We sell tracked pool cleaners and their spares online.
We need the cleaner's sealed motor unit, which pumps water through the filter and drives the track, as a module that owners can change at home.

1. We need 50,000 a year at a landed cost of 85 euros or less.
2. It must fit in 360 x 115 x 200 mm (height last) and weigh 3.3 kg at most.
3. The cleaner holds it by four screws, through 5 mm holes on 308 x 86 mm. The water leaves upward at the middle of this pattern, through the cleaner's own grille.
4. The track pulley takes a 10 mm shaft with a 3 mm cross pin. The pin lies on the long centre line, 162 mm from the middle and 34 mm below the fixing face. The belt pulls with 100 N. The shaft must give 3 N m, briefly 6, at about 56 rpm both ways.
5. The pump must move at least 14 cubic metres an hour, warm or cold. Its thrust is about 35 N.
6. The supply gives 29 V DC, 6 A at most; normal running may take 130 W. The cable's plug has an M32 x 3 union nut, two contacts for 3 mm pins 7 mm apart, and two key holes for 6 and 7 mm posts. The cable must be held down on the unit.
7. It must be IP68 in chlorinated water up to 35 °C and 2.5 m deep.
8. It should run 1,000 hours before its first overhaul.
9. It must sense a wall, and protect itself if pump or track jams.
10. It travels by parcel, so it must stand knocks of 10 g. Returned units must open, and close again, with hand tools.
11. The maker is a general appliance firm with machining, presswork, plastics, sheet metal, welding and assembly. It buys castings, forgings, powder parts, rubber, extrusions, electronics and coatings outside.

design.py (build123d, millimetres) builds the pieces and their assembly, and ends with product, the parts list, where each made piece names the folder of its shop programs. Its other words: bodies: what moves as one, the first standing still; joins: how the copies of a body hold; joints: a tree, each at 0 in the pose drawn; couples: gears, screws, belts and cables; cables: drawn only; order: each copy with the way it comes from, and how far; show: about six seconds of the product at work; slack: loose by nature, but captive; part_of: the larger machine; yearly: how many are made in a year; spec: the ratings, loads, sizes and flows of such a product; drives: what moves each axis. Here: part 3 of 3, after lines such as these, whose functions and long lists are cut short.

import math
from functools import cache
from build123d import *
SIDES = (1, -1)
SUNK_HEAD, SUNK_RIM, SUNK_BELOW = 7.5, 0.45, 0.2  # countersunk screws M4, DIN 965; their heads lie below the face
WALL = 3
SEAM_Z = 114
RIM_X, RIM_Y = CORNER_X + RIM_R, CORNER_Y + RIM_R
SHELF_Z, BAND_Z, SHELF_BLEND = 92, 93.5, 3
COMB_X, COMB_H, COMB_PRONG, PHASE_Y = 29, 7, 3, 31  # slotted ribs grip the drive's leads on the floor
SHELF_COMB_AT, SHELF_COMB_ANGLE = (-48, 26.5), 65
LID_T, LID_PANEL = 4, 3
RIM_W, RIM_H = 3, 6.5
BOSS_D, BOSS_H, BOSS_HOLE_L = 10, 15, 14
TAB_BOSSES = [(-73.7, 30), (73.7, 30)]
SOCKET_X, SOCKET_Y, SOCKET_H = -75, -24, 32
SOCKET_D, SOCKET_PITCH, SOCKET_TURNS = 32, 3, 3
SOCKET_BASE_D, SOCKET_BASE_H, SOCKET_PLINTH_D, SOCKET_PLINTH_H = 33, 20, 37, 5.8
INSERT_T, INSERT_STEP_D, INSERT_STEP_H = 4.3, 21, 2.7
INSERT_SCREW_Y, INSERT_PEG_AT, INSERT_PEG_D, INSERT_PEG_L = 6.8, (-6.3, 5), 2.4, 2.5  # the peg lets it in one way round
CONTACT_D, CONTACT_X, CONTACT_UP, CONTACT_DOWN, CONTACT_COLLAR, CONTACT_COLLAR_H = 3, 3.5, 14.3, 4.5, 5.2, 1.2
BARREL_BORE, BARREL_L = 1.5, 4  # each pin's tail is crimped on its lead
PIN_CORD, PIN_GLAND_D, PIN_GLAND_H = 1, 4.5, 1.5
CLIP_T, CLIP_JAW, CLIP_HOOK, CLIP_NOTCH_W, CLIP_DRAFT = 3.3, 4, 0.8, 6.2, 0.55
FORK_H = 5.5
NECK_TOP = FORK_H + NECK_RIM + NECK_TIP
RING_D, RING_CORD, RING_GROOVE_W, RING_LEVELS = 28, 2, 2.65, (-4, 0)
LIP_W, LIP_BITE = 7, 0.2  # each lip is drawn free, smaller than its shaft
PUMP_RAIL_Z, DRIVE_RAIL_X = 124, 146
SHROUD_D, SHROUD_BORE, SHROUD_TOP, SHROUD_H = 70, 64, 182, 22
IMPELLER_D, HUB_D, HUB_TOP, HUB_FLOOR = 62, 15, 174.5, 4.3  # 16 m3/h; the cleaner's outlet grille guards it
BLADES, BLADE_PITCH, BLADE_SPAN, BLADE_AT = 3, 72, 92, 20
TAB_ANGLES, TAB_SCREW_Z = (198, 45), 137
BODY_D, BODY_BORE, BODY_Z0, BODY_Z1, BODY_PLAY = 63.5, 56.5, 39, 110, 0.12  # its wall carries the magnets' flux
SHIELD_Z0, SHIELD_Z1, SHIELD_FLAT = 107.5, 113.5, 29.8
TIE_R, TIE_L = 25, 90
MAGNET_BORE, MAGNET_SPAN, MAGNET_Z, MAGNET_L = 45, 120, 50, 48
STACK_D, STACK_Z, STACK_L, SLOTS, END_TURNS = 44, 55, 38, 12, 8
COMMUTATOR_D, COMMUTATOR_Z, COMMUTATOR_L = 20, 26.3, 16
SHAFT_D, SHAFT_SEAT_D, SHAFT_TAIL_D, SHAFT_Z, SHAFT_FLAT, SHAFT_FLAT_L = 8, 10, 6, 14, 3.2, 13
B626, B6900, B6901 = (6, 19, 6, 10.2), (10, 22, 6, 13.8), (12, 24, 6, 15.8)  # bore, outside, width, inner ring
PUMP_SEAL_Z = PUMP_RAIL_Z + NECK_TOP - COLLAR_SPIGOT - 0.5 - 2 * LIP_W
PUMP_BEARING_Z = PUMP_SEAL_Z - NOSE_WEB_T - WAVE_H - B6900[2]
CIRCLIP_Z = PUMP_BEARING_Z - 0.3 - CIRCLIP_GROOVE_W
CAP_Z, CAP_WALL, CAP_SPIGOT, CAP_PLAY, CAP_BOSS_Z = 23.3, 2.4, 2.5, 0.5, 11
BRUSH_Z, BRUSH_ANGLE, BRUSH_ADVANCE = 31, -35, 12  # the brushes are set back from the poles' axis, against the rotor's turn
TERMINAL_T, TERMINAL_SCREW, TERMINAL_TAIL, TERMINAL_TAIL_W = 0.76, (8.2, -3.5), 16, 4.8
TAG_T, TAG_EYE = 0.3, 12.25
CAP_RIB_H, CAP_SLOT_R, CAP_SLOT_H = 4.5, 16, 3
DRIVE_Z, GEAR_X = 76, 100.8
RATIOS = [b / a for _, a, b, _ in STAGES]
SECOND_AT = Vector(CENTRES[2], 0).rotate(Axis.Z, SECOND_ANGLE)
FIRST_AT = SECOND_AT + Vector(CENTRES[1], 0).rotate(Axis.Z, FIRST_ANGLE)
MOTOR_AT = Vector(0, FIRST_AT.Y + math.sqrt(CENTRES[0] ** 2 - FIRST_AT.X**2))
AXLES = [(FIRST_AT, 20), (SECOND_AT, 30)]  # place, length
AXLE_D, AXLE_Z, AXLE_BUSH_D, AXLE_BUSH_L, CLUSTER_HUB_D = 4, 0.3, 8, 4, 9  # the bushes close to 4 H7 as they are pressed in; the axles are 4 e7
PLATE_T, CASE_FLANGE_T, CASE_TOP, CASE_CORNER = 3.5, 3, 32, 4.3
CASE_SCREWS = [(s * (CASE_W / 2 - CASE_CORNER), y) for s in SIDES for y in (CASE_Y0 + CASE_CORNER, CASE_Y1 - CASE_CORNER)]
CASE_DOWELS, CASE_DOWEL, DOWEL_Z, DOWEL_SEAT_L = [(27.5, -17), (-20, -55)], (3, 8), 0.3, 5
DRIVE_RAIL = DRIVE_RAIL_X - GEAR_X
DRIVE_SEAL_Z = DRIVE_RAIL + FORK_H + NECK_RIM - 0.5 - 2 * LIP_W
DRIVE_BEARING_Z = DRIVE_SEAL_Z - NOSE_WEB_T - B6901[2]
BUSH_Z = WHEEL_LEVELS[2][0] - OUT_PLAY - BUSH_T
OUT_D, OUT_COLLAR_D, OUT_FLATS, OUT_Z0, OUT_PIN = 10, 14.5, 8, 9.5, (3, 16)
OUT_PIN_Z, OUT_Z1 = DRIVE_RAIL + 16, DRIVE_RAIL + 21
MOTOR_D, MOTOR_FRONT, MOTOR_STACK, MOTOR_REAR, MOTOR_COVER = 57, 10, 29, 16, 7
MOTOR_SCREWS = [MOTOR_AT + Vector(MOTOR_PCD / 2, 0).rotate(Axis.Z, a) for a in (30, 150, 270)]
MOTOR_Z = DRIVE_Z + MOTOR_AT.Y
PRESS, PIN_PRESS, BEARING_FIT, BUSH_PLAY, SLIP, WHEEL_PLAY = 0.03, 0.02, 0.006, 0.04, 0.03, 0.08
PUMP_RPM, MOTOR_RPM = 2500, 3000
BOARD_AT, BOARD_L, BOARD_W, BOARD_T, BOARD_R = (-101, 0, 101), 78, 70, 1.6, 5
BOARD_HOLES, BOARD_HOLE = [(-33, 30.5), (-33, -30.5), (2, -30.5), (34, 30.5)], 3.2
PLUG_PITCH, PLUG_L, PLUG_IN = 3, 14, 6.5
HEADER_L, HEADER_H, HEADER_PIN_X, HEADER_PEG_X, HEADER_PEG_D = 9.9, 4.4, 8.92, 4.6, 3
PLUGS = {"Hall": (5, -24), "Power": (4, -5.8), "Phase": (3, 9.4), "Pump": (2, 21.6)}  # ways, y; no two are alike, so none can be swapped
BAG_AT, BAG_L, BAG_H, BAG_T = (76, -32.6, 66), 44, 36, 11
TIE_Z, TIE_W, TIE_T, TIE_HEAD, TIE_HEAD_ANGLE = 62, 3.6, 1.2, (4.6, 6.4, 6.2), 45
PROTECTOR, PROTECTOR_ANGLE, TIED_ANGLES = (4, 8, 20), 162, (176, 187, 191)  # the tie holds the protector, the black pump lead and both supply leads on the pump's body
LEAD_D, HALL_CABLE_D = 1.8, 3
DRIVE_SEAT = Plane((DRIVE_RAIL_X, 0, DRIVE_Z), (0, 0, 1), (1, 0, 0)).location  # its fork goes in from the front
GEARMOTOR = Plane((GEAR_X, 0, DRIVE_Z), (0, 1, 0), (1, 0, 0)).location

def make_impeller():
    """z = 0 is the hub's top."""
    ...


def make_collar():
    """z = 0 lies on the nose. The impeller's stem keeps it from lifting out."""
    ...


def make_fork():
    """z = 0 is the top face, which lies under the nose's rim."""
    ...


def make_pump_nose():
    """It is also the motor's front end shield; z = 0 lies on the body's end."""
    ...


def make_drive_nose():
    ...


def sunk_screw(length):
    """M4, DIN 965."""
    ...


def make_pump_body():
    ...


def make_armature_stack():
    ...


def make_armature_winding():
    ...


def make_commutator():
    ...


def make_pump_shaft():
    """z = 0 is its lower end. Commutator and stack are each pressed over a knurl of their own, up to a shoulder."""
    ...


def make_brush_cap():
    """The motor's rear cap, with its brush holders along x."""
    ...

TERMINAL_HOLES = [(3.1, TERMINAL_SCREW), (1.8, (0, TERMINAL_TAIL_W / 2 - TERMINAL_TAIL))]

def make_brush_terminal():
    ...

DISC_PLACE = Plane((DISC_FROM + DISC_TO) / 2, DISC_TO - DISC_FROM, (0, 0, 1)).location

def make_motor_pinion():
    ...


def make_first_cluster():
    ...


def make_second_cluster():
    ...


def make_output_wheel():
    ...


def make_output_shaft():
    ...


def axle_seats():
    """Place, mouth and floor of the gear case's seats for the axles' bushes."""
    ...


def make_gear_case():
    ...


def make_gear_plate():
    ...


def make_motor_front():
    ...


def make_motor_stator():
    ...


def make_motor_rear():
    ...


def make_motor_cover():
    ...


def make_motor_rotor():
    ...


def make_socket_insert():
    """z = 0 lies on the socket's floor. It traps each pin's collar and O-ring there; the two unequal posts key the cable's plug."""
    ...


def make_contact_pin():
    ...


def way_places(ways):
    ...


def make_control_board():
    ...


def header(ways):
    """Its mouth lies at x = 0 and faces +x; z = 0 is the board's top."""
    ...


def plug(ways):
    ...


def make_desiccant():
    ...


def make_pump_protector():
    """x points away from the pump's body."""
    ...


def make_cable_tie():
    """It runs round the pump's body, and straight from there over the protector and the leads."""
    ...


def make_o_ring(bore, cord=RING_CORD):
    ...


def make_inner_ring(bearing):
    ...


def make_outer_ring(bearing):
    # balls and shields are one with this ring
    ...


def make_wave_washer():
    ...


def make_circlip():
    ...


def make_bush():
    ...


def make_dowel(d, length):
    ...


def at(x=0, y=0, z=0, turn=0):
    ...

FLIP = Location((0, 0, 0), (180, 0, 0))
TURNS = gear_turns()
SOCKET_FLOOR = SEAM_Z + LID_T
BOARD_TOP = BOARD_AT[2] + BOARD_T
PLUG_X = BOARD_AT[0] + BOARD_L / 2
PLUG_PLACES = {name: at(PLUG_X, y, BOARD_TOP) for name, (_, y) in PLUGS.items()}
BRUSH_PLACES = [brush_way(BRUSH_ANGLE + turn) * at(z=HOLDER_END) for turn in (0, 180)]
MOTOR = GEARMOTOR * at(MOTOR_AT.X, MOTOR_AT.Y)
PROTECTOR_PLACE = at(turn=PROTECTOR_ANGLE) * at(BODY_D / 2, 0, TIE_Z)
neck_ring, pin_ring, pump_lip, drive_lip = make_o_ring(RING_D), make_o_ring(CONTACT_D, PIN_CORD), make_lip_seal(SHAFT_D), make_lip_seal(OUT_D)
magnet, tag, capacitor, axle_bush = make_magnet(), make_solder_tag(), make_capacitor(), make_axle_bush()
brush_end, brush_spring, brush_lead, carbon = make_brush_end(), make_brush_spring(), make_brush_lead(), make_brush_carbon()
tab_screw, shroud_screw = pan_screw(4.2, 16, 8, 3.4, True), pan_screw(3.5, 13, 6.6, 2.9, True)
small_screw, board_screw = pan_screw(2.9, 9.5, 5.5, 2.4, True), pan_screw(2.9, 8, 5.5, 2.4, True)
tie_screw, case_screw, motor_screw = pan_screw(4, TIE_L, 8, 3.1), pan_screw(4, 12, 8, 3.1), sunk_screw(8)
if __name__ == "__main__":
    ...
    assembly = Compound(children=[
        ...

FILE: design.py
        *[at(x, y, TAB_SCREW_Z, 20) * tab_screw for x, y in TAB_BOSSES],  # Tab screw
        at(z=PUMP_RAIL_Z + FORK_H) * make_fork(),  # Fork-1
        DRIVE_SEAT * at(z=FORK_H) * make_fork(),  # Fork-2

        at(z=HUB_TOP, turn=BLADE_AT) * make_impeller(),  # Impeller-1

        at(z=HUB_TOP - SUNK_BELOW, turn=BLADE_AT) * sunk_screw(12),  # Impeller screw-1
        at(z=PUMP_RAIL_Z + NECK_TOP) * make_collar(),  # Collar-1
        at(z=BODY_Z1) * make_pump_nose(),  # Pump nose-1
        *[at(z=PUMP_RAIL_Z + z) * neck_ring for z in RING_LEVELS],  # Nose O-ring
        *[at(z=PUMP_SEAL_Z + k * LIP_W) * pump_lip for k in range(2)],  # Pump lip seal
        at(z=PUMP_BEARING_Z + B6900[2]) * make_wave_washer(),  # Wave washer-1
        at(z=PUMP_BEARING_Z) * make_outer_ring(B6900),  # Upper bearing outer-1
        at(z=PUMP_BEARING_Z) * make_inner_ring(B6900),  # Upper bearing inner-1
        at(z=CIRCLIP_Z) * make_circlip(),  # Circlip-1
        at(z=SHAFT_Z) * make_outer_ring(B626),  # Lower bearing outer-1
        at(z=SHAFT_Z) * make_inner_ring(B626),  # Lower bearing inner-1
        at(z=SHAFT_Z, turn=BLADE_AT) * make_pump_shaft(),  # Pump shaft-1
        at(z=STACK_Z) * make_armature_stack(),  # Armature stack-1
        at(z=STACK_Z) * make_armature_winding(),  # Armature winding-1
        at(z=COMMUTATOR_Z) * make_commutator(),  # Commutator-1
        at(z=BODY_Z0) * make_pump_body(),  # Pump body-1
        *[at(z=MAGNET_Z, turn=BRUSH_ANGLE + BRUSH_ADVANCE + turn) * magnet for turn in (0, 180)],  # Pump magnet
        at(turn=BRUSH_ANGLE) * make_brush_cap(),  # Brush cap-1
        *[at(0, -s * TIE_R, CAP_Z - TAG_T, 90 - s * 90) * tag for s in SIDES],  # Solder tag
        *[at(0, -s * TIE_R, CAP_Z - TAG_T) * FLIP * tie_screw for s in SIDES],  # Tie screw
        *[place * FLIP * brush_end for place in BRUSH_PLACES],  # Brush end
        *[place * FLIP * brush_spring for place in BRUSH_PLACES],  # Brush spring
        *[place * FLIP * brush_lead for place in BRUSH_PLACES],  # Brush lead
        *[place * FLIP * carbon for place in BRUSH_PLACES],  # Brush carbon
        *[place * make_brush_terminal() for place in BRUSH_PLACES],  # Brush terminal
        *[place * at(*TERMINAL_SCREW, TERMINAL_T) * small_screw for place in BRUSH_PLACES],  # Small screw
        *[at(turn=turn) * DISC_PLACE * capacitor for turn in (0, 180)],  # Suppression capacitor
        PROTECTOR_PLACE * make_pump_protector(),  # Pump protector-1
        at(z=TIE_Z) * make_cable_tie(),  # Cable tie-1

        GEARMOTOR * make_gear_case(),  # Gear case-1
        GEARMOTOR * make_gear_plate(),  # Gear plate-1
        *[GEARMOTOR * at(x, y) * FLIP * case_screw for x, y in CASE_SCREWS],  # Case screw
        *[GEARMOTOR * at(x, y, DOWEL_Z) * make_dowel(*CASE_DOWEL) for x, y in CASE_DOWELS],  # Case dowel
        GEARMOTOR * make_drive_nose(),  # Drive nose-1
        *[GEARMOTOR * at(z=DRIVE_RAIL + z) * neck_ring for z in RING_LEVELS],  # Nose O-ring
        *[GEARMOTOR * at(z=DRIVE_SEAL_Z + k * LIP_W) * drive_lip for k in range(2)],  # Drive lip seal
        GEARMOTOR * at(z=DRIVE_BEARING_Z) * make_outer_ring(B6901),  # Output bearing outer-1
        GEARMOTOR * at(z=DRIVE_BEARING_Z) * make_inner_ring(B6901),  # Output bearing inner-1
        GEARMOTOR * at(z=BUSH_Z) * make_bush(),  # Output bush-1
        GEARMOTOR * make_output_shaft(),  # Output shaft-1
        GEARMOTOR * make_output_wheel(),  # Output wheel-1
        GEARMOTOR * Location((-OUT_PIN[1] / 2, 0, OUT_PIN_Z), (0, 90, 0)) * make_dowel(OUT_PIN[0] + PRESS, OUT_PIN[1]),  # Drive pin-1
        GEARMOTOR * at(FIRST_AT.X, FIRST_AT.Y, AXLE_Z) * make_dowel(AXLE_D - SLIP, AXLES[0][1]),  # First axle-1
        GEARMOTOR * at(SECOND_AT.X, SECOND_AT.Y, AXLE_Z) * make_dowel(AXLE_D - SLIP, AXLES[1][1]),  # Second axle-1
        *[GEARMOTOR * at(p.X, p.Y, z) * axle_bush for p, _, floor in axle_seats() for z in (0, floor - AXLE_BUSH_L)],  # Axle bush
        GEARMOTOR * at(FIRST_AT.X, FIRST_AT.Y, turn=TURNS[1]) * make_first_cluster(),  # First cluster-1
        GEARMOTOR * at(SECOND_AT.X, SECOND_AT.Y, turn=TURNS[2]) * make_second_cluster(),  # Second cluster-1
        MOTOR * at(turn=TURNS[0]) * make_motor_pinion(),  # Motor pinion-1
        MOTOR * at(turn=TURNS[0]) * make_motor_rotor(),  # Drive motor rotor-1
        MOTOR * make_motor_front(),  # Drive motor front bell-1
        MOTOR * make_motor_stator(),  # Drive motor stator-1
        MOTOR * make_motor_rear(),  # Drive motor rear bell-1
        MOTOR * make_motor_cover(),  # Drive motor sensor cover-1
        *[GEARMOTOR * at(p.X, p.Y, PLATE_T - SUNK_BELOW) * motor_screw for p in MOTOR_SCREWS],  # Motor screw

        at(SOCKET_X, SOCKET_Y, SOCKET_FLOOR) * make_socket_insert(),  # Socket insert-1
        at(SOCKET_X, SOCKET_Y, SOCKET_FLOOR + INSERT_STEP_H / 2) * make_o_ring(INSERT_STEP_D),  # Socket O-ring-1
        *[at(SOCKET_X + s * CONTACT_X, SOCKET_Y, SOCKET_FLOOR) * make_contact_pin() for s in SIDES],  # Contact pin
        *[at(SOCKET_X + s * CONTACT_X, SOCKET_Y, SOCKET_FLOOR + CONTACT_COLLAR_H + PIN_GLAND_H / 2 + 0.2) * pin_ring for s in SIDES],  # Pin O-ring
        *[at(SOCKET_X, SOCKET_Y + s * INSERT_SCREW_Y, SOCKET_FLOOR - LID_PANEL) * FLIP * small_screw for s in SIDES],  # Small screw
        at(*BOARD_AT) * make_control_board(),  # Control board-1
        *[at(BOARD_AT[0] + x, y, BOARD_TOP) * board_screw for x, y in BOARD_HOLES],  # Board screw
        PLUG_PLACES["Power"] * header(4),  # Power header-1
        PLUG_PLACES["Pump"] * header(2),  # Pump header-1
        PLUG_PLACES["Phase"] * header(3),  # Phase header-1
        PLUG_PLACES["Hall"] * header(5),  # Hall header-1
        PLUG_PLACES["Power"] * plug(4),  # Power plug-1
        PLUG_PLACES["Pump"] * plug(2),  # Pump plug-1
        PLUG_PLACES["Phase"] * plug(3),  # Phase plug-1
        PLUG_PLACES["Hall"] * plug(5),  # Hall plug-1
        at(*BAG_AT) * make_desiccant(),  # Desiccant bag-1
    ])


def copies(name, *numbers):
    return [f"{name}-{k}" for k in numbers or (1,)]


def made(folder, material, finish):
    return {"folder": folder, "material": material, "finish": finish}


def bought(name, material, finish, grams, **more):
    return {"bought": name, "material": material, "finish": finish, "grams": grams, **more}


def stainless(name):
    return {"bought": name, "material": "stainless steel 316", "finish": "stainless steel"}


def thread(male, d, pitch, start, end):
    return {"male": male, "d": d, "pitch": pitch, "from": list(start), "to": list(end)}


def put(names, way, travel):
    return {"put": [names] if isinstance(names, str) else names, "from": list(way), "travel": travel}


def swing(names, out, rim):
    """Clips that are hooked over the lid's rim, and pressed round the hook until their barbs pass the ledge."""
    hook = out * (rim - RIM_W - 0.1) + Z * (SEAM_Z + RIM_H - CLIP_HOOK)
    return {"put": names, "turn": {"at": list(hook), "axis": list(out.cross(Z)), "angle": 42}, "from": list(out), "travel": 20}


def hinge(name, body, place, axis):
    return {"name": name, "type": "hinge", "on": "box", "moves": body, "at": list(place), "axis": list(axis)}


def gear_axis(place):
    return (GEARMOTOR * at(place.X, place.Y, PLATE_T)).position


X, Y, Z = Vector(1, 0, 0), Vector(0, 1, 0), Vector(0, 0, 1)
BLACK = "#17171a plastic"
BRUSH = "motor carbon brush 5 x 8 x 16, with coiled pigtail, cap, and spring of 0.13 N/mm"
DRIVE_MOTOR = "brushless DC motor 57 mm, 29 V 1.2 A 3000 rpm 0.07 N m, with Hall sensors"
BRUSH_PARTS = ("Brush end", "Brush spring", "Brush lead", "Brush carbon")
MOTOR_PARTS = ("Drive motor front bell", "Drive motor stator", "Drive motor rear bell", "Drive motor sensor cover", "Drive motor rotor")
RATIO = math.prod(RATIOS)

PIECES = {
    "Tub": made("tub", "PP-GF30", BLACK),
    "Lid": {**made("lid", "PP-GF30", BLACK), "threads": [thread(True, SOCKET_D, SOCKET_PITCH, (SOCKET_X, SOCKET_Y, SOCKET_H), (SOCKET_X, SOCKET_Y, SOCKET_BASE_H))]},
    "Side clip": made("side_clip", "acetal (POM)", "#e4e6ea plastic"),
    "End clip": made("end_clip", "acetal (POM)", "#e4e6ea plastic"),
    "Shroud": made("shroud", "ABS", "#efebcd plastic"),
    "Impeller": made("impeller", "PP-GF30", BLACK),
    "Collar": made("collar", "acetal (POM)", "#d8dad2 plastic"),
    "Cable tab": made("cable_tab", "acetal (POM)", "#f5c814 plastic"),
    "Fork": made("fork", "stainless steel 316", "stainless steel"),
    "Pump nose": {**made("pump_nose", "brass CW617N", "brass"), "threads": [thread(False, 4, 0.7, (0, s * TIE_R, SHIELD_Z0 - BODY_Z1), (0, s * TIE_R, SHIELD_Z1 - BODY_Z1)) for s in SIDES]},
    "Pump body": made("pump_body", "mild steel S235", "zinc steel"),
    "Pump shaft": made("pump_shaft", "stainless steel 316", "stainless steel"),
    "Brush cap": made("brush_cap", "PBT-GF30 V0", "#2c2d31 plastic"),
    "Brush terminal": made("brush_terminal", "brass C260", "brass"),
    "Gear case": made("gear_case", "aluminium A380", "cast aluminium"),
    "Gear plate": made("gear_plate", "aluminium A380", "cast aluminium"),
    "Motor pinion": made("motor_pinion", "sintered steel", "dark steel"),
    "First cluster": made("first_cluster", "sintered steel", "dark steel"),
    "Second cluster": made("second_cluster", "sintered steel", "dark steel"),
    "Output wheel": made("output_wheel", "sintered steel", "dark steel"),
    "Output shaft": made("output_shaft", "stainless steel 316", "stainless steel"),
    "Drive nose": made("drive_nose", "brass C360", "brass"),
    "Socket insert": made("socket_insert", "PBT-GF30 V0", BLACK),
    "Contact pin": made("contact_pin", "brass C260", "gold"),
    "Control board": made("control_board", "FR4", "green plastic"),
    "Lid seal": bought("O-ring 220 x 4, EPDM 30 Shore A", "rubber EPDM", "black rubber", 10),
    "Nose O-ring": {"bought": "ORING 28x2", "material": "rubber EPDM"},
    "Socket O-ring": {"bought": "ORING 21x2", "material": "rubber EPDM"},
    "Pin O-ring": {"bought": "ORING 3x1", "material": "rubber EPDM"},
    "Pump lip seal": bought("rotary shaft seal 8 x 22 x 7, type A, nbr, stainless spring", "rubber NBR", "black rubber", 5.1),
    "Drive lip seal": bought("rotary shaft seal 10 x 22 x 7, type A, nbr, stainless spring", "rubber NBR", "black rubber", 4.8),
    "Wave washer": bought("wave spring washer for a bearing of 22, 21.6 x 17.8 x 0.3, 30 N, stainless", "stainless spring steel 301", "stainless steel", 0.28, flexible=True),
    **{f"{name} bearing {ring}": {"bought": f"BEARING {size}"} for name, size in (("Upper", 6900), ("Lower", 626), ("Output", 6901)) for ring in ("inner", "outer")},
    "Armature stack": bought("insulated armature lamination stack 44 x 10 x 38, 12 slots, for a brushed 63 mm DC motor", "electrical steel", "dark steel", 280),
    "Armature winding": bought("enamelled copper wire 0.5, class 180, 12 coils of 32 turns: DC motor winding, 29 V 3.2 A 2500 rpm 0.25 N m", "copper", "copper", 117),
    "Commutator": bought("moulded hook commutator 20 x 9 x 16, 12 bars, for a DC motor", "copper", "copper", 22),
    "Pump magnet": bought(f"ferrite arc magnet {BODY_BORE} x {MAGNET_BORE} x {MAGNET_L}, {MAGNET_SPAN} degrees, for a DC motor", "ferrite", "dark grey", 72),
    "Brush end": bought(BRUSH, "brass", "brass", 0.3),
    "Brush spring": bought(BRUSH, "spring steel", "steel", 0.1, flexible=True),
    "Brush lead": bought(BRUSH, "copper rope", "copper", 0.1),
    "Brush carbon": bought(BRUSH, "carbon graphite", "black", 1.1),
    "Solder tag": bought("solder tag M4, straight", "brass, tinned", "tinned", 0.15),
    "Suppression capacitor": bought("ceramic disc capacitor 10 nF 100 V", "ceramic", "#2f6fc0 plastic", 0.4),
    "Pump protector": bought("bimetal thermal cut-out for motors, 17AM, sleeved, opens at 110 C or by a stalled motor's current, 30 V DC 10 A", "steel", "#d9d2b8 plastic", 2.5),
    "Drive motor front bell": bought(DRIVE_MOTOR, "aluminium", "aluminium", 55, threads=[thread(False, 4, 0.7, p - MOTOR_AT, p - MOTOR_AT - 6 * Z) for p in MOTOR_SCREWS]),
    "Drive motor stator": bought(DRIVE_MOTOR, "electrical steel", "black paint", 290),
    "Drive motor rear bell": bought(DRIVE_MOTOR, "aluminium", "aluminium", 60),
    "Drive motor sensor cover": bought(DRIVE_MOTOR, "PBT", BLACK, 10),
    "Drive motor rotor": bought(DRIVE_MOTOR, "steel", "steel", 115),
    "Output bush": bought("flanged sintered bush 6 x 10 x 6, flange 14 x 2", "sintered bronze SINT-A50, oil-soaked", "bronze", 3),
    "First axle": bought("hardened and ground steel pin 4 e7 x 20", "hardened steel, 60 HRC", "ground steel", 2),
    "Second axle": bought("hardened and ground steel pin 4 e7 x 30", "hardened steel, 60 HRC", "ground steel", 3),
    "Axle bush": bought("oil-soaked sintered bush 4 x 8 x 4, bore H7 when fitted", "sintered bronze SINT-A50, oil-soaked", "bronze", 1),
    "Case dowel": {"bought": "ISO2338 3x8"},
    "Drive pin": bought("grooved pin 3 x 16, A4, ISO 8740", "stainless steel 316", "stainless steel", 0.9),
    "Tab screw": stainless("TAPPING 4.2x16"),
    "Shroud screw": stainless("TAPPING 3.5x13"),
    "Small screw": stainless("TAPPING 2.9x9.5"),
    "Board screw": stainless("TAPPING 2.9x8"),
    "Tie screw": bought(f"long pan-head machine screw DIN 7985 M4 x {TIE_L}, A4", "stainless steel 316", "stainless steel", 7.6, threads=[thread(True, 4, 0.7, (25 - TIE_L) * Z, -TIE_L * Z)]),
    "Case screw": {"bought": "ISO7045 M4x12"},
    "Motor screw": bought("countersunk cross-head screw DIN 965 M4 x 8", "steel", "zinc steel", 0.9, threads=[thread(True, 4, 0.7, -2.2 * Z, -8 * Z)]),
    "Impeller screw": bought("countersunk cross-head screw DIN 965 M4 x 12, A4", "stainless steel 316", "stainless steel", 1.3, threads=[thread(True, 4, 0.7, -2.2 * Z, -12 * Z)]),
    **{f"{name} header": bought(f"board connector Micro-Fit 3.0, right-angle header 43650, {ways} ways, 8.5 A", "LCP", BLACK, 0.3 * ways) for name, (ways, _) in PLUGS.items()},
    **{f"{name} plug": bought(f"latching plug Micro-Fit 3.0 43645, {ways} ways, 8.5 A, with crimp contacts", "PA66", "#3a3a3e plastic", 0.3 * ways) for name, (ways, _) in PLUGS.items()},
    "Desiccant bag": bought("desiccant sachet, silica gel 10 g", "non-woven felt", "#c79a5b", 10),
    "Cable tie": bought("cable tie 3.6 x 300, nylon, 180 N", "pa66", "natural white nylon", 1.2, flexible=True),
    "Circlip": bought("bore circlip DIN 472 22 x 1, groove 23 x 1.1, stainless", "stainless spring steel 301", "stainless steel", 1, flexible=True),
}

# All M4 screws have a locking patch. Grease fills the room between each pair of lip seals, and coats the gears; silicone grease coats the O-rings.
JOINS = [
    *[[clip_copy, "Lid-1", "snap"] for clip_copy in copies("Side clip", 1, 2, 3, 4) + copies("End clip", 1, 2)],
    *[[clip_copy, "Tub-1", "snap"] for clip_copy in copies("Side clip", 1, 2, 3, 4) + copies("End clip", 1, 2)],
    ["Lid-1", "Fork-1", "snap"], ["Tub-1", "Fork-2", "snap"],
    ["Desiccant bag-1", "Drive motor stator-1", "rests"], ["Desiccant bag-1", "Tub-1", "rests"],  # it is wedged between them
    *[[copy, "Pump nose-1", "press"] for copy in ["Collar-1", *copies("Pump lip seal", 1, 2)]],
    *[[copy, "Pump shaft-1", "press"] for copy in ("Armature stack-1", "Commutator-1", "Upper bearing inner-1", "Lower bearing inner-1")],
    ["Armature winding-1", "Armature stack-1", "glue"], ["Armature winding-1", "Commutator-1", "solder"],  # trickle resin; the coils end on the commutator's hooks
    ["Lower bearing outer-1", "Brush cap-1", "press"],  # the cap goes on warm, and its shoulder takes the thrust
    *[[copy, "Pump body-1", "glue"] for copy in copies("Pump magnet", 1, 2)],  # they are bonded on a mandrel that the body's notch clocks
    *[["Cable tie-1", copy, "tie"] for copy in ("Pump body-1", "Pump protector-1")],
    *[[f"Suppression capacitor-{k}", f"{name}-{k}", "solder"] for k in (1, 2) for name in ("Solder tag", "Brush terminal")],
    *[[copy, "Drive nose-1", "press"] for copy in copies("Drive lip seal", 1, 2)],
    ["Output bearing outer-1", "Drive nose-1", "glue"],  # a slip fit with retaining compound leaves the thin bearing its play
    *[[copy, "Gear case-1", "press"] for copy in ["Drive nose-1", *copies("Axle bush", 2, 4), *copies("Case dowel", 1, 2)]],
    *[[f"{name} axle-1", f"{name} cluster-1", "glue"] for name in ("First", "Second")],  # retaining compound; the axles carry no torque
    *[[copy, "Output shaft-1", "press"] for copy in ("Output bearing inner-1", "Drive pin-1")],
    *[[copy, "Gear plate-1", "press"] for copy in ["Output bush-1", *copies("Axle bush", 1, 3)]],
    ["Motor pinion-1", "Drive motor rotor-1", "glue"], ["Output wheel-1", "Output shaft-1", "glue"],  # retaining compound; flats carry the torque
    *[[f"{name} header-1", "Control board-1", "solder"] for name in PLUGS],
    *[[f"{name} plug-1", f"{name} header-1", "snap"] for name in PLUGS],
]

BRUSH_OUT = [X.rotate(Axis.Z, BRUSH_ANGLE + turn) for turn in (0, 180)]
ORDER = [
    {"group": "gear case", "steps": [
        {"put": ["Gear case-1"]},
        put(["Drive nose-1", *copies("Axle bush", 2, 4), *copies("Case dowel", 1, 2)], -X, 60),
        put("Nose O-ring-3", X, 25), put("Nose O-ring-4", X, 20),
        put(["Output bearing outer-1", "Output bearing inner-1"], -X, 45),
        {"group": "output", "steps": [{"put": ["Output shaft-1"]}, put("Output wheel-1", -X, 25)]},
        put("@output", -X, 70), put("Drive lip seal-1", X, 35), put("Drive lip seal-2", X, 30),
        *[step for name in ("Second", "First") for step in
          ({"group": f"{name} gear", "steps": [{"put": [f"{name} cluster-1"]}, put(f"{name} axle-1", X, 30)]}, put(f"@{name} gear", -X, 35))],
        {"group": "drive motor", "steps": [
            {"put": ["Gear plate-1"]}, put(["Output bush-1", *copies("Axle bush", 1, 3)], X, 18),
            put([f"{name}-1" for name in MOTOR_PARTS], -X, 20),
            put(copies("Motor screw", 1, 2, 3), X, 25), put("Motor pinion-1", X, 20)]},
        put("@drive motor", -X, 25), put(copies("Case screw", 1, 2, 3, 4), -X, 20)]},
    {"group": "pump", "steps": [
        {"put": ["Pump nose-1"]},
        put("Nose O-ring-1", Z, 25), put("Nose O-ring-2", Z, 20), put("Wave washer-1", -Z, 15),
        put(["Upper bearing outer-1", "Upper bearing inner-1"], -Z, 15), put("Circlip-1", -Z, 8),
        {"group": "rotor", "steps": [
            {"put": ["Pump shaft-1"]}, put("Armature stack-1", -Z, 85), put("Commutator-1", -Z, 35),
            {"put": ["Armature winding-1"], "in_place": "wound"},  # then the commutator is skimmed true to the journals, and the rotor is balanced
            put(["Lower bearing outer-1", "Lower bearing inner-1"], -Z, 12)]},
        put("@rotor", -Z, 75),
        {"group": "stator", "steps": [{"put": ["Pump body-1"]}, put(copies("Pump magnet", 1, 2), Z, 65)]},
        put("@stator", -Z, 110), put("Brush cap-1", -Z, 35), put(copies("Solder tag", 1, 2), -Z, 20), put(copies("Tie screw", 1, 2), -Z, 115),
        *[step for k, out in zip((1, 2), BRUSH_OUT) for step in
          (put([f"{name}-{k}" for name in BRUSH_PARTS], out, 32), put(f"Brush terminal-{k}", out, 10), put(f"Small screw-{k}", out, 15))],
        put(copies("Suppression capacitor", 1, 2), -Z, 20)]},
    {"group": "socket", "steps": [  # the pins come crimped on their leads
        {"put": ["Socket insert-1"]}, put(copies("Pin O-ring", 1, 2), -Z, 8), put(copies("Contact pin", 1, 2), -Z, 20), put("Socket O-ring-1", -Z, 12)]},
    {"group": "board", "steps": [{"put": ["Control board-1"]}, put([f"{name} header-1" for name in PLUGS], Z, 10)]},
    {"group": "tub", "steps": [
        {"put": ["Tub-1"]},
        {"put": ["@gear case"], "path": [list(-34 * X), list(110 * Z)]},
        put("@board", Z, 25), put(copies("Board screw", 1, 2, 3, 4), Z, 20),
        {"put": [f"{name} plug-1" for name in PLUGS], "path": [list(12 * X), list(20 * Z)]},  # the power and pump plugs go in while the lid stands 70 above its seat
        put("Desiccant bag-1", Z, 85)]},
    {"put": ["Lid-1"]}, put("@socket", Z, 40), put(copies("Small screw", 3, 4), -Z, 18), put("@pump", -Z, 70), put("Fork-1", Y, 75),
    put("Pump protector-1", X.rotate(Axis.Z, PROTECTOR_ANGLE), 15), {"put": ["Cable tie-1"], "in_place": "tied"},
    put("Lid seal-1", -Z, 115), put("@tub", -Z, 120), put("Fork-2", -Y, 75),
    swing(copies("Side clip", 1, 2), Y, RIM_Y), swing(copies("Side clip", 3, 4), -Y, RIM_Y), swing(["End clip-1"], X, RIM_X), swing(["End clip-2"], -X, RIM_X),
    put("Pump lip seal-1", Z, 60), put("Pump lip seal-2", Z, 55),  # they go in last, over a sleeve, so that the air gets out as the box is shut
    put("Collar-1", Z, 45), put("Impeller-1", Z, 40), put("Impeller screw-1", Z, 15),
    put("Shroud-1", Z, 55), put(copies("Shroud screw", 1, 2, 3, 4), Z, 65),
    put(copies("Cable tab", 1, 2), Z, 15), put(copies("Tab screw", 1, 2), Z, 20), put("Drive pin-1", Y, 60),
]


def lead(d, colour, *points):
    """A lead through points (x, y, z, direction)."""
    return {"d": d, "finish": f"{colour} plastic", "through": [["box", [round(v, 2) for v in p[:3]], [round(v, 3) for v in Vector(p[3]).normalized()]] for p in points]}


def from_plug(name, way):
    """The first two points of a lead: in its contact, and behind the plug."""
    ways, y = PLUGS[name]
    return [(PLUG_X + x, y + way_places(ways)[way], BOARD_TOP + HEADER_H / 2, X) for x in (PLUG_L - PLUG_IN - 3.5, PLUG_L - PLUG_IN)]


def into_motor(x, angle):
    """The last two points of a lead, which enters the drive motor radially."""
    out = Y.rotate(Axis.X, angle)
    return [(*(Vector(x, 0, MOTOR_Z) + out * r), -out) for r in (MOTOR_D / 2 + 1.5, MOTOR_D / 2 - 1)]


def on_body(angle, z, way):
    """A point of a lead that lies along the pump's body."""
    return (*Vector(BODY_D / 2 + LEAD_D / 2, 0, z).rotate(Axis.Z, angle), way)


def at_protector(side):
    """The two points of a lead at the protector's lower end, from outside in."""
    return [(*(PROTECTOR_PLACE * at(PROTECTOR[0] / 2, side * PROTECTOR[1] / 4, z - PROTECTOR[2] / 2)).position, Z) for z in (-2, 0.5)]


def supply_lead(colour, way, hang, angle, over, side):
    """It hangs from its plug in a loop, which lets the lid lift, rises under the tie, and runs under the lid into its pin's barrel."""
    x, tied, tail = SOCKET_X + side * CONTACT_X, on_body(angle, 0, Z), SOCKET_FLOOR - CONTACT_DOWN
    turn = Vector(tied[0] - HANG_X, tied[1] - hang)
    return lead(LEAD_D, colour, *from_plug("Power", way), (HANG_X, (hang + tied[1]) / 2, 92, -Z), (HANG_X, hang, 54, -Z), (*(Vector(HANG_X, hang, 47.5) + turn / 2), turn),
                on_body(angle, 54, Z), on_body(angle, 98, Z), (-45, over, 111.5, -X), (x + 6, over, 110.5, -X), (x, SOCKET_Y + 5.5, tail - 5.4, -Y), (x, SOCKET_Y, tail, Z), (x, SOCKET_Y, tail + BARREL_L - 0.5, Z))


def phase_lead(colour, k):
    """The three lie one above the other in the combs."""
    up, down, x = LEAD_D * (k + 0.55), HANG_X + 0.5 + LEAD_D * k, MOTOR_LEAD_X - 2.5 * k
    plug_points, heading = from_plug("Phase", k), X.rotate(Axis.Z, SHELF_COMB_ANGLE)
    return lead(LEAD_D, colour, *plug_points, (-49.3, plug_points[1][1] + 5, 101.4 + 0.5 * k, (0, 1, -0.6)),
                *[(*(Vector(*SHELF_COMB_AT, SHELF_Z + WALL + up) + heading * s), heading) for s in (-1.2, 1.2)], (-42 + k, 34, SHELF_Z + WALL + up, (1, 0.4, -0.4)),
                (down + 2.5, 34.5, 86, -Z), (down - 0.5, PHASE_Y, 15, -Z), *[(s * (COMB_X + 1.2), PHASE_Y, WALL + up, X) for s in (-1, 1)], (x, PHASE_Y, 24, Z), *into_motor(x, -45))


EYES = [(place * at(*TERMINAL_HOLES[1][1], TERMINAL_T / 2)).position for place in BRUSH_PLACES]
HANG_X, MOTOR_LEAD_X, HALL_LEAD_X, HALL_Y = -40.5, 54, 43, PLUGS["Hall"][1]
SLOT_Z = CAP_Z - CAP_RIB_H + CAP_SLOT_H - LEAD_D * 0.55

# Rails and leads. The cleaner's floating cable brings 29 V, 6 A at most, to the socket; its poolside supply is the stop switch.
#   29 V, 4.5 A: contact pins -> red and white leads, 0.75 mm2 -> J1 -> a fuse for each of the two branches
#   Pump motor, 3.2 A (7.5 A at the start, which U2 limits by the shunt's reading through amplifier U4): slow fuse F1 5 A, 470 uF -> MOSFET Q1 and diode D2 -> J2 -> red lead through the
#     thermal cut-out, and black lead, 0.75 mm2 -> brush terminals
#   Drive motor, 1.2 A (2.4 A peak): slow fuse F2 2 A, surge diode, 100 uF -> three-phase bridge U3 and its shunt -> J3 -> red, white and black leads, 0.75 mm2 -> windings
#   5 V, 40 mA, behind F2: step-down regulator U1 -> controller U2, shunt amplifier U4, Hall sensors, ball tilt switches SW1 and SW2 in series (on the board)
#   Hall sensors: five-core cable -> J4 -> U2. There is no brake and no fan.
CABLES = [
    supply_lead("red", 0, -15, TIED_ANGLES[2], -12, 1),
    supply_lead("white", 3, 4, TIED_ANGLES[1], -9, -1),
    lead(LEAD_D, "red", *from_plug("Pump", 0), (HANG_X, 18, 92, -Z), (HANG_X, 18, 50, -Z), (-36.6, 13.3, 43.5, (0.8, -1, 0)), *at_protector(1)),
    lead(LEAD_D, "red", *[(*p[:3], -Z) for p in at_protector(-1)[::-1]], (-31.5, 23.5, 36, -Z), (*(EYES[1] + BRUSH_OUT[1] * 3.5 + Z * 6), -Z), (*EYES[1], BRUSH_OUT[0] - Z)),
    lead(LEAD_D, "black", *from_plug("Pump", 1), (-37, 15, 96, (0.3, -0.6, -1)), on_body(TIED_ANGLES[0], 70, -Z), on_body(TIED_ANGLES[0], CAP_Z + 0.5, -Z), (-27, -1, 18.5, (1, -0.7, 0)),
         *[(x, -CAP_SLOT_R, SLOT_Z, X) for x in (-3, 3)], (20, -14, 18, BRUSH_OUT[0]), (*EYES[0], BRUSH_OUT[0])),
    *[phase_lead(colour, k) for k, colour in enumerate(("red", "white", "black"))],
    lead(HALL_CABLE_D, "grey", *from_plug("Hall", 2), (HANG_X, HALL_Y, 92, -Z), (HANG_X, HALL_Y, 15, -Z), *[(s * (COMB_X + 2), HALL_Y, WALL + HALL_CABLE_D * 0.55, X) for s in (-1, 1)],
         (HALL_LEAD_X, -27, 20, Z), *into_motor(HALL_LEAD_X, 230)),
]

product = {
    "name": "Pool cleaner motor unit",
    "yearly": 50000,
    "part_of": "tracked pool cleaner",
    "pieces": PIECES,
    "bodies": {
        "box": ["Tub-1"],
        "pump rotor": ["Pump shaft-1", "Armature stack-1", "Armature winding-1", "Commutator-1", "Upper bearing inner-1", "Lower bearing inner-1", "Impeller-1", "Impeller screw-1"],
        "output": ["Output shaft-1", "Output wheel-1", "Output bearing inner-1", "Drive pin-1"],
        "second gear": ["Second cluster-1", "Second axle-1"],
        "first gear": ["First cluster-1", "First axle-1"],
        "drive rotor": ["Drive motor rotor-1", "Motor pinion-1"],
        "left tab": ["Cable tab-1"],
        "right tab": ["Cable tab-2"],
    },
    "joins": JOINS,
    "joints": [
        hinge("pump", "pump rotor", (0, 0, PUMP_BEARING_Z), Z),
        hinge("drive", "output", (DRIVE_RAIL_X, 0, DRIVE_Z), X),
        hinge("second gear", "second gear", gear_axis(SECOND_AT), X),
        hinge("first gear", "first gear", gear_axis(FIRST_AT), X),
        hinge("drive rotor", "drive rotor", gear_axis(MOTOR_AT), X),
        *[{**hinge(name, name, (x, y, SEAM_Z + BOSS_H), Z), "slack": True} for name, (x, y) in zip(("left tab", "right tab"), TAB_BOSSES)],  # loose until the cable is laid under them
    ],
    "couples": [
        {"follows": "second gear", "drive": "drive", "ratio": -RATIOS[2], "between": ["Second cluster-1", "Output wheel-1"]},
        {"follows": "first gear", "drive": "second gear", "ratio": -RATIOS[1], "between": ["First cluster-1", "Second cluster-1"]},
        {"follows": "drive rotor", "drive": "first gear", "ratio": -RATIOS[0], "between": ["Motor pinion-1", "First cluster-1"]},
    ],
    "drives": [
        {"joint": "pump", "by": ["Pump magnet-1", "Armature stack-1"], "rated": 0.25, "peak": 0.6, "speed": 6 * PUMP_RPM, "brake": False},
        {"joint": "drive", "by": ["Drive motor stator-1", "Drive motor rotor-1"], "rated": 3, "peak": 6, "speed": round(6 * MOTOR_RPM / RATIO), "brake": False},
    ],
    "cables": CABLES,
    "order": ORDER,
    "show": [
        {"move": {"pump": 720}, "seconds": 1.5},
        {"move": {"pump": 2160, "drive": 360}, "seconds": 2.5, "steady": True},
        {"move": {"pump": 3600, "drive": 0}, "seconds": 2.5, "steady": True},
    ],
    "spec": {"size": [None, None, SHROUD_TOP], "grams": 2900, "volts": 29, "watts": 130, "ip": 68,
             "mates": [["Lid-1", f"M{SOCKET_D}x{SOCKET_PITCH}"]],
             "loads": [{"joint": "drive", "newton_metres": 3}, {"on": "Output shaft-1", "newtons": 100, "way": [0, 0, -1], "at": [GEAR_X + OUT_PIN_Z, 0, DRIVE_Z]},
                       {"on": "Impeller-1", "newtons": 35, "way": [0, 0, -1], "at": [0, 0, HUB_TOP]},
                       {"on": "Pump body-1", "newtons": 125, "way": [0, 0, -1], "at": [0, 0, STACK_Z]}]},  # the pump in a knock of 10 g
}
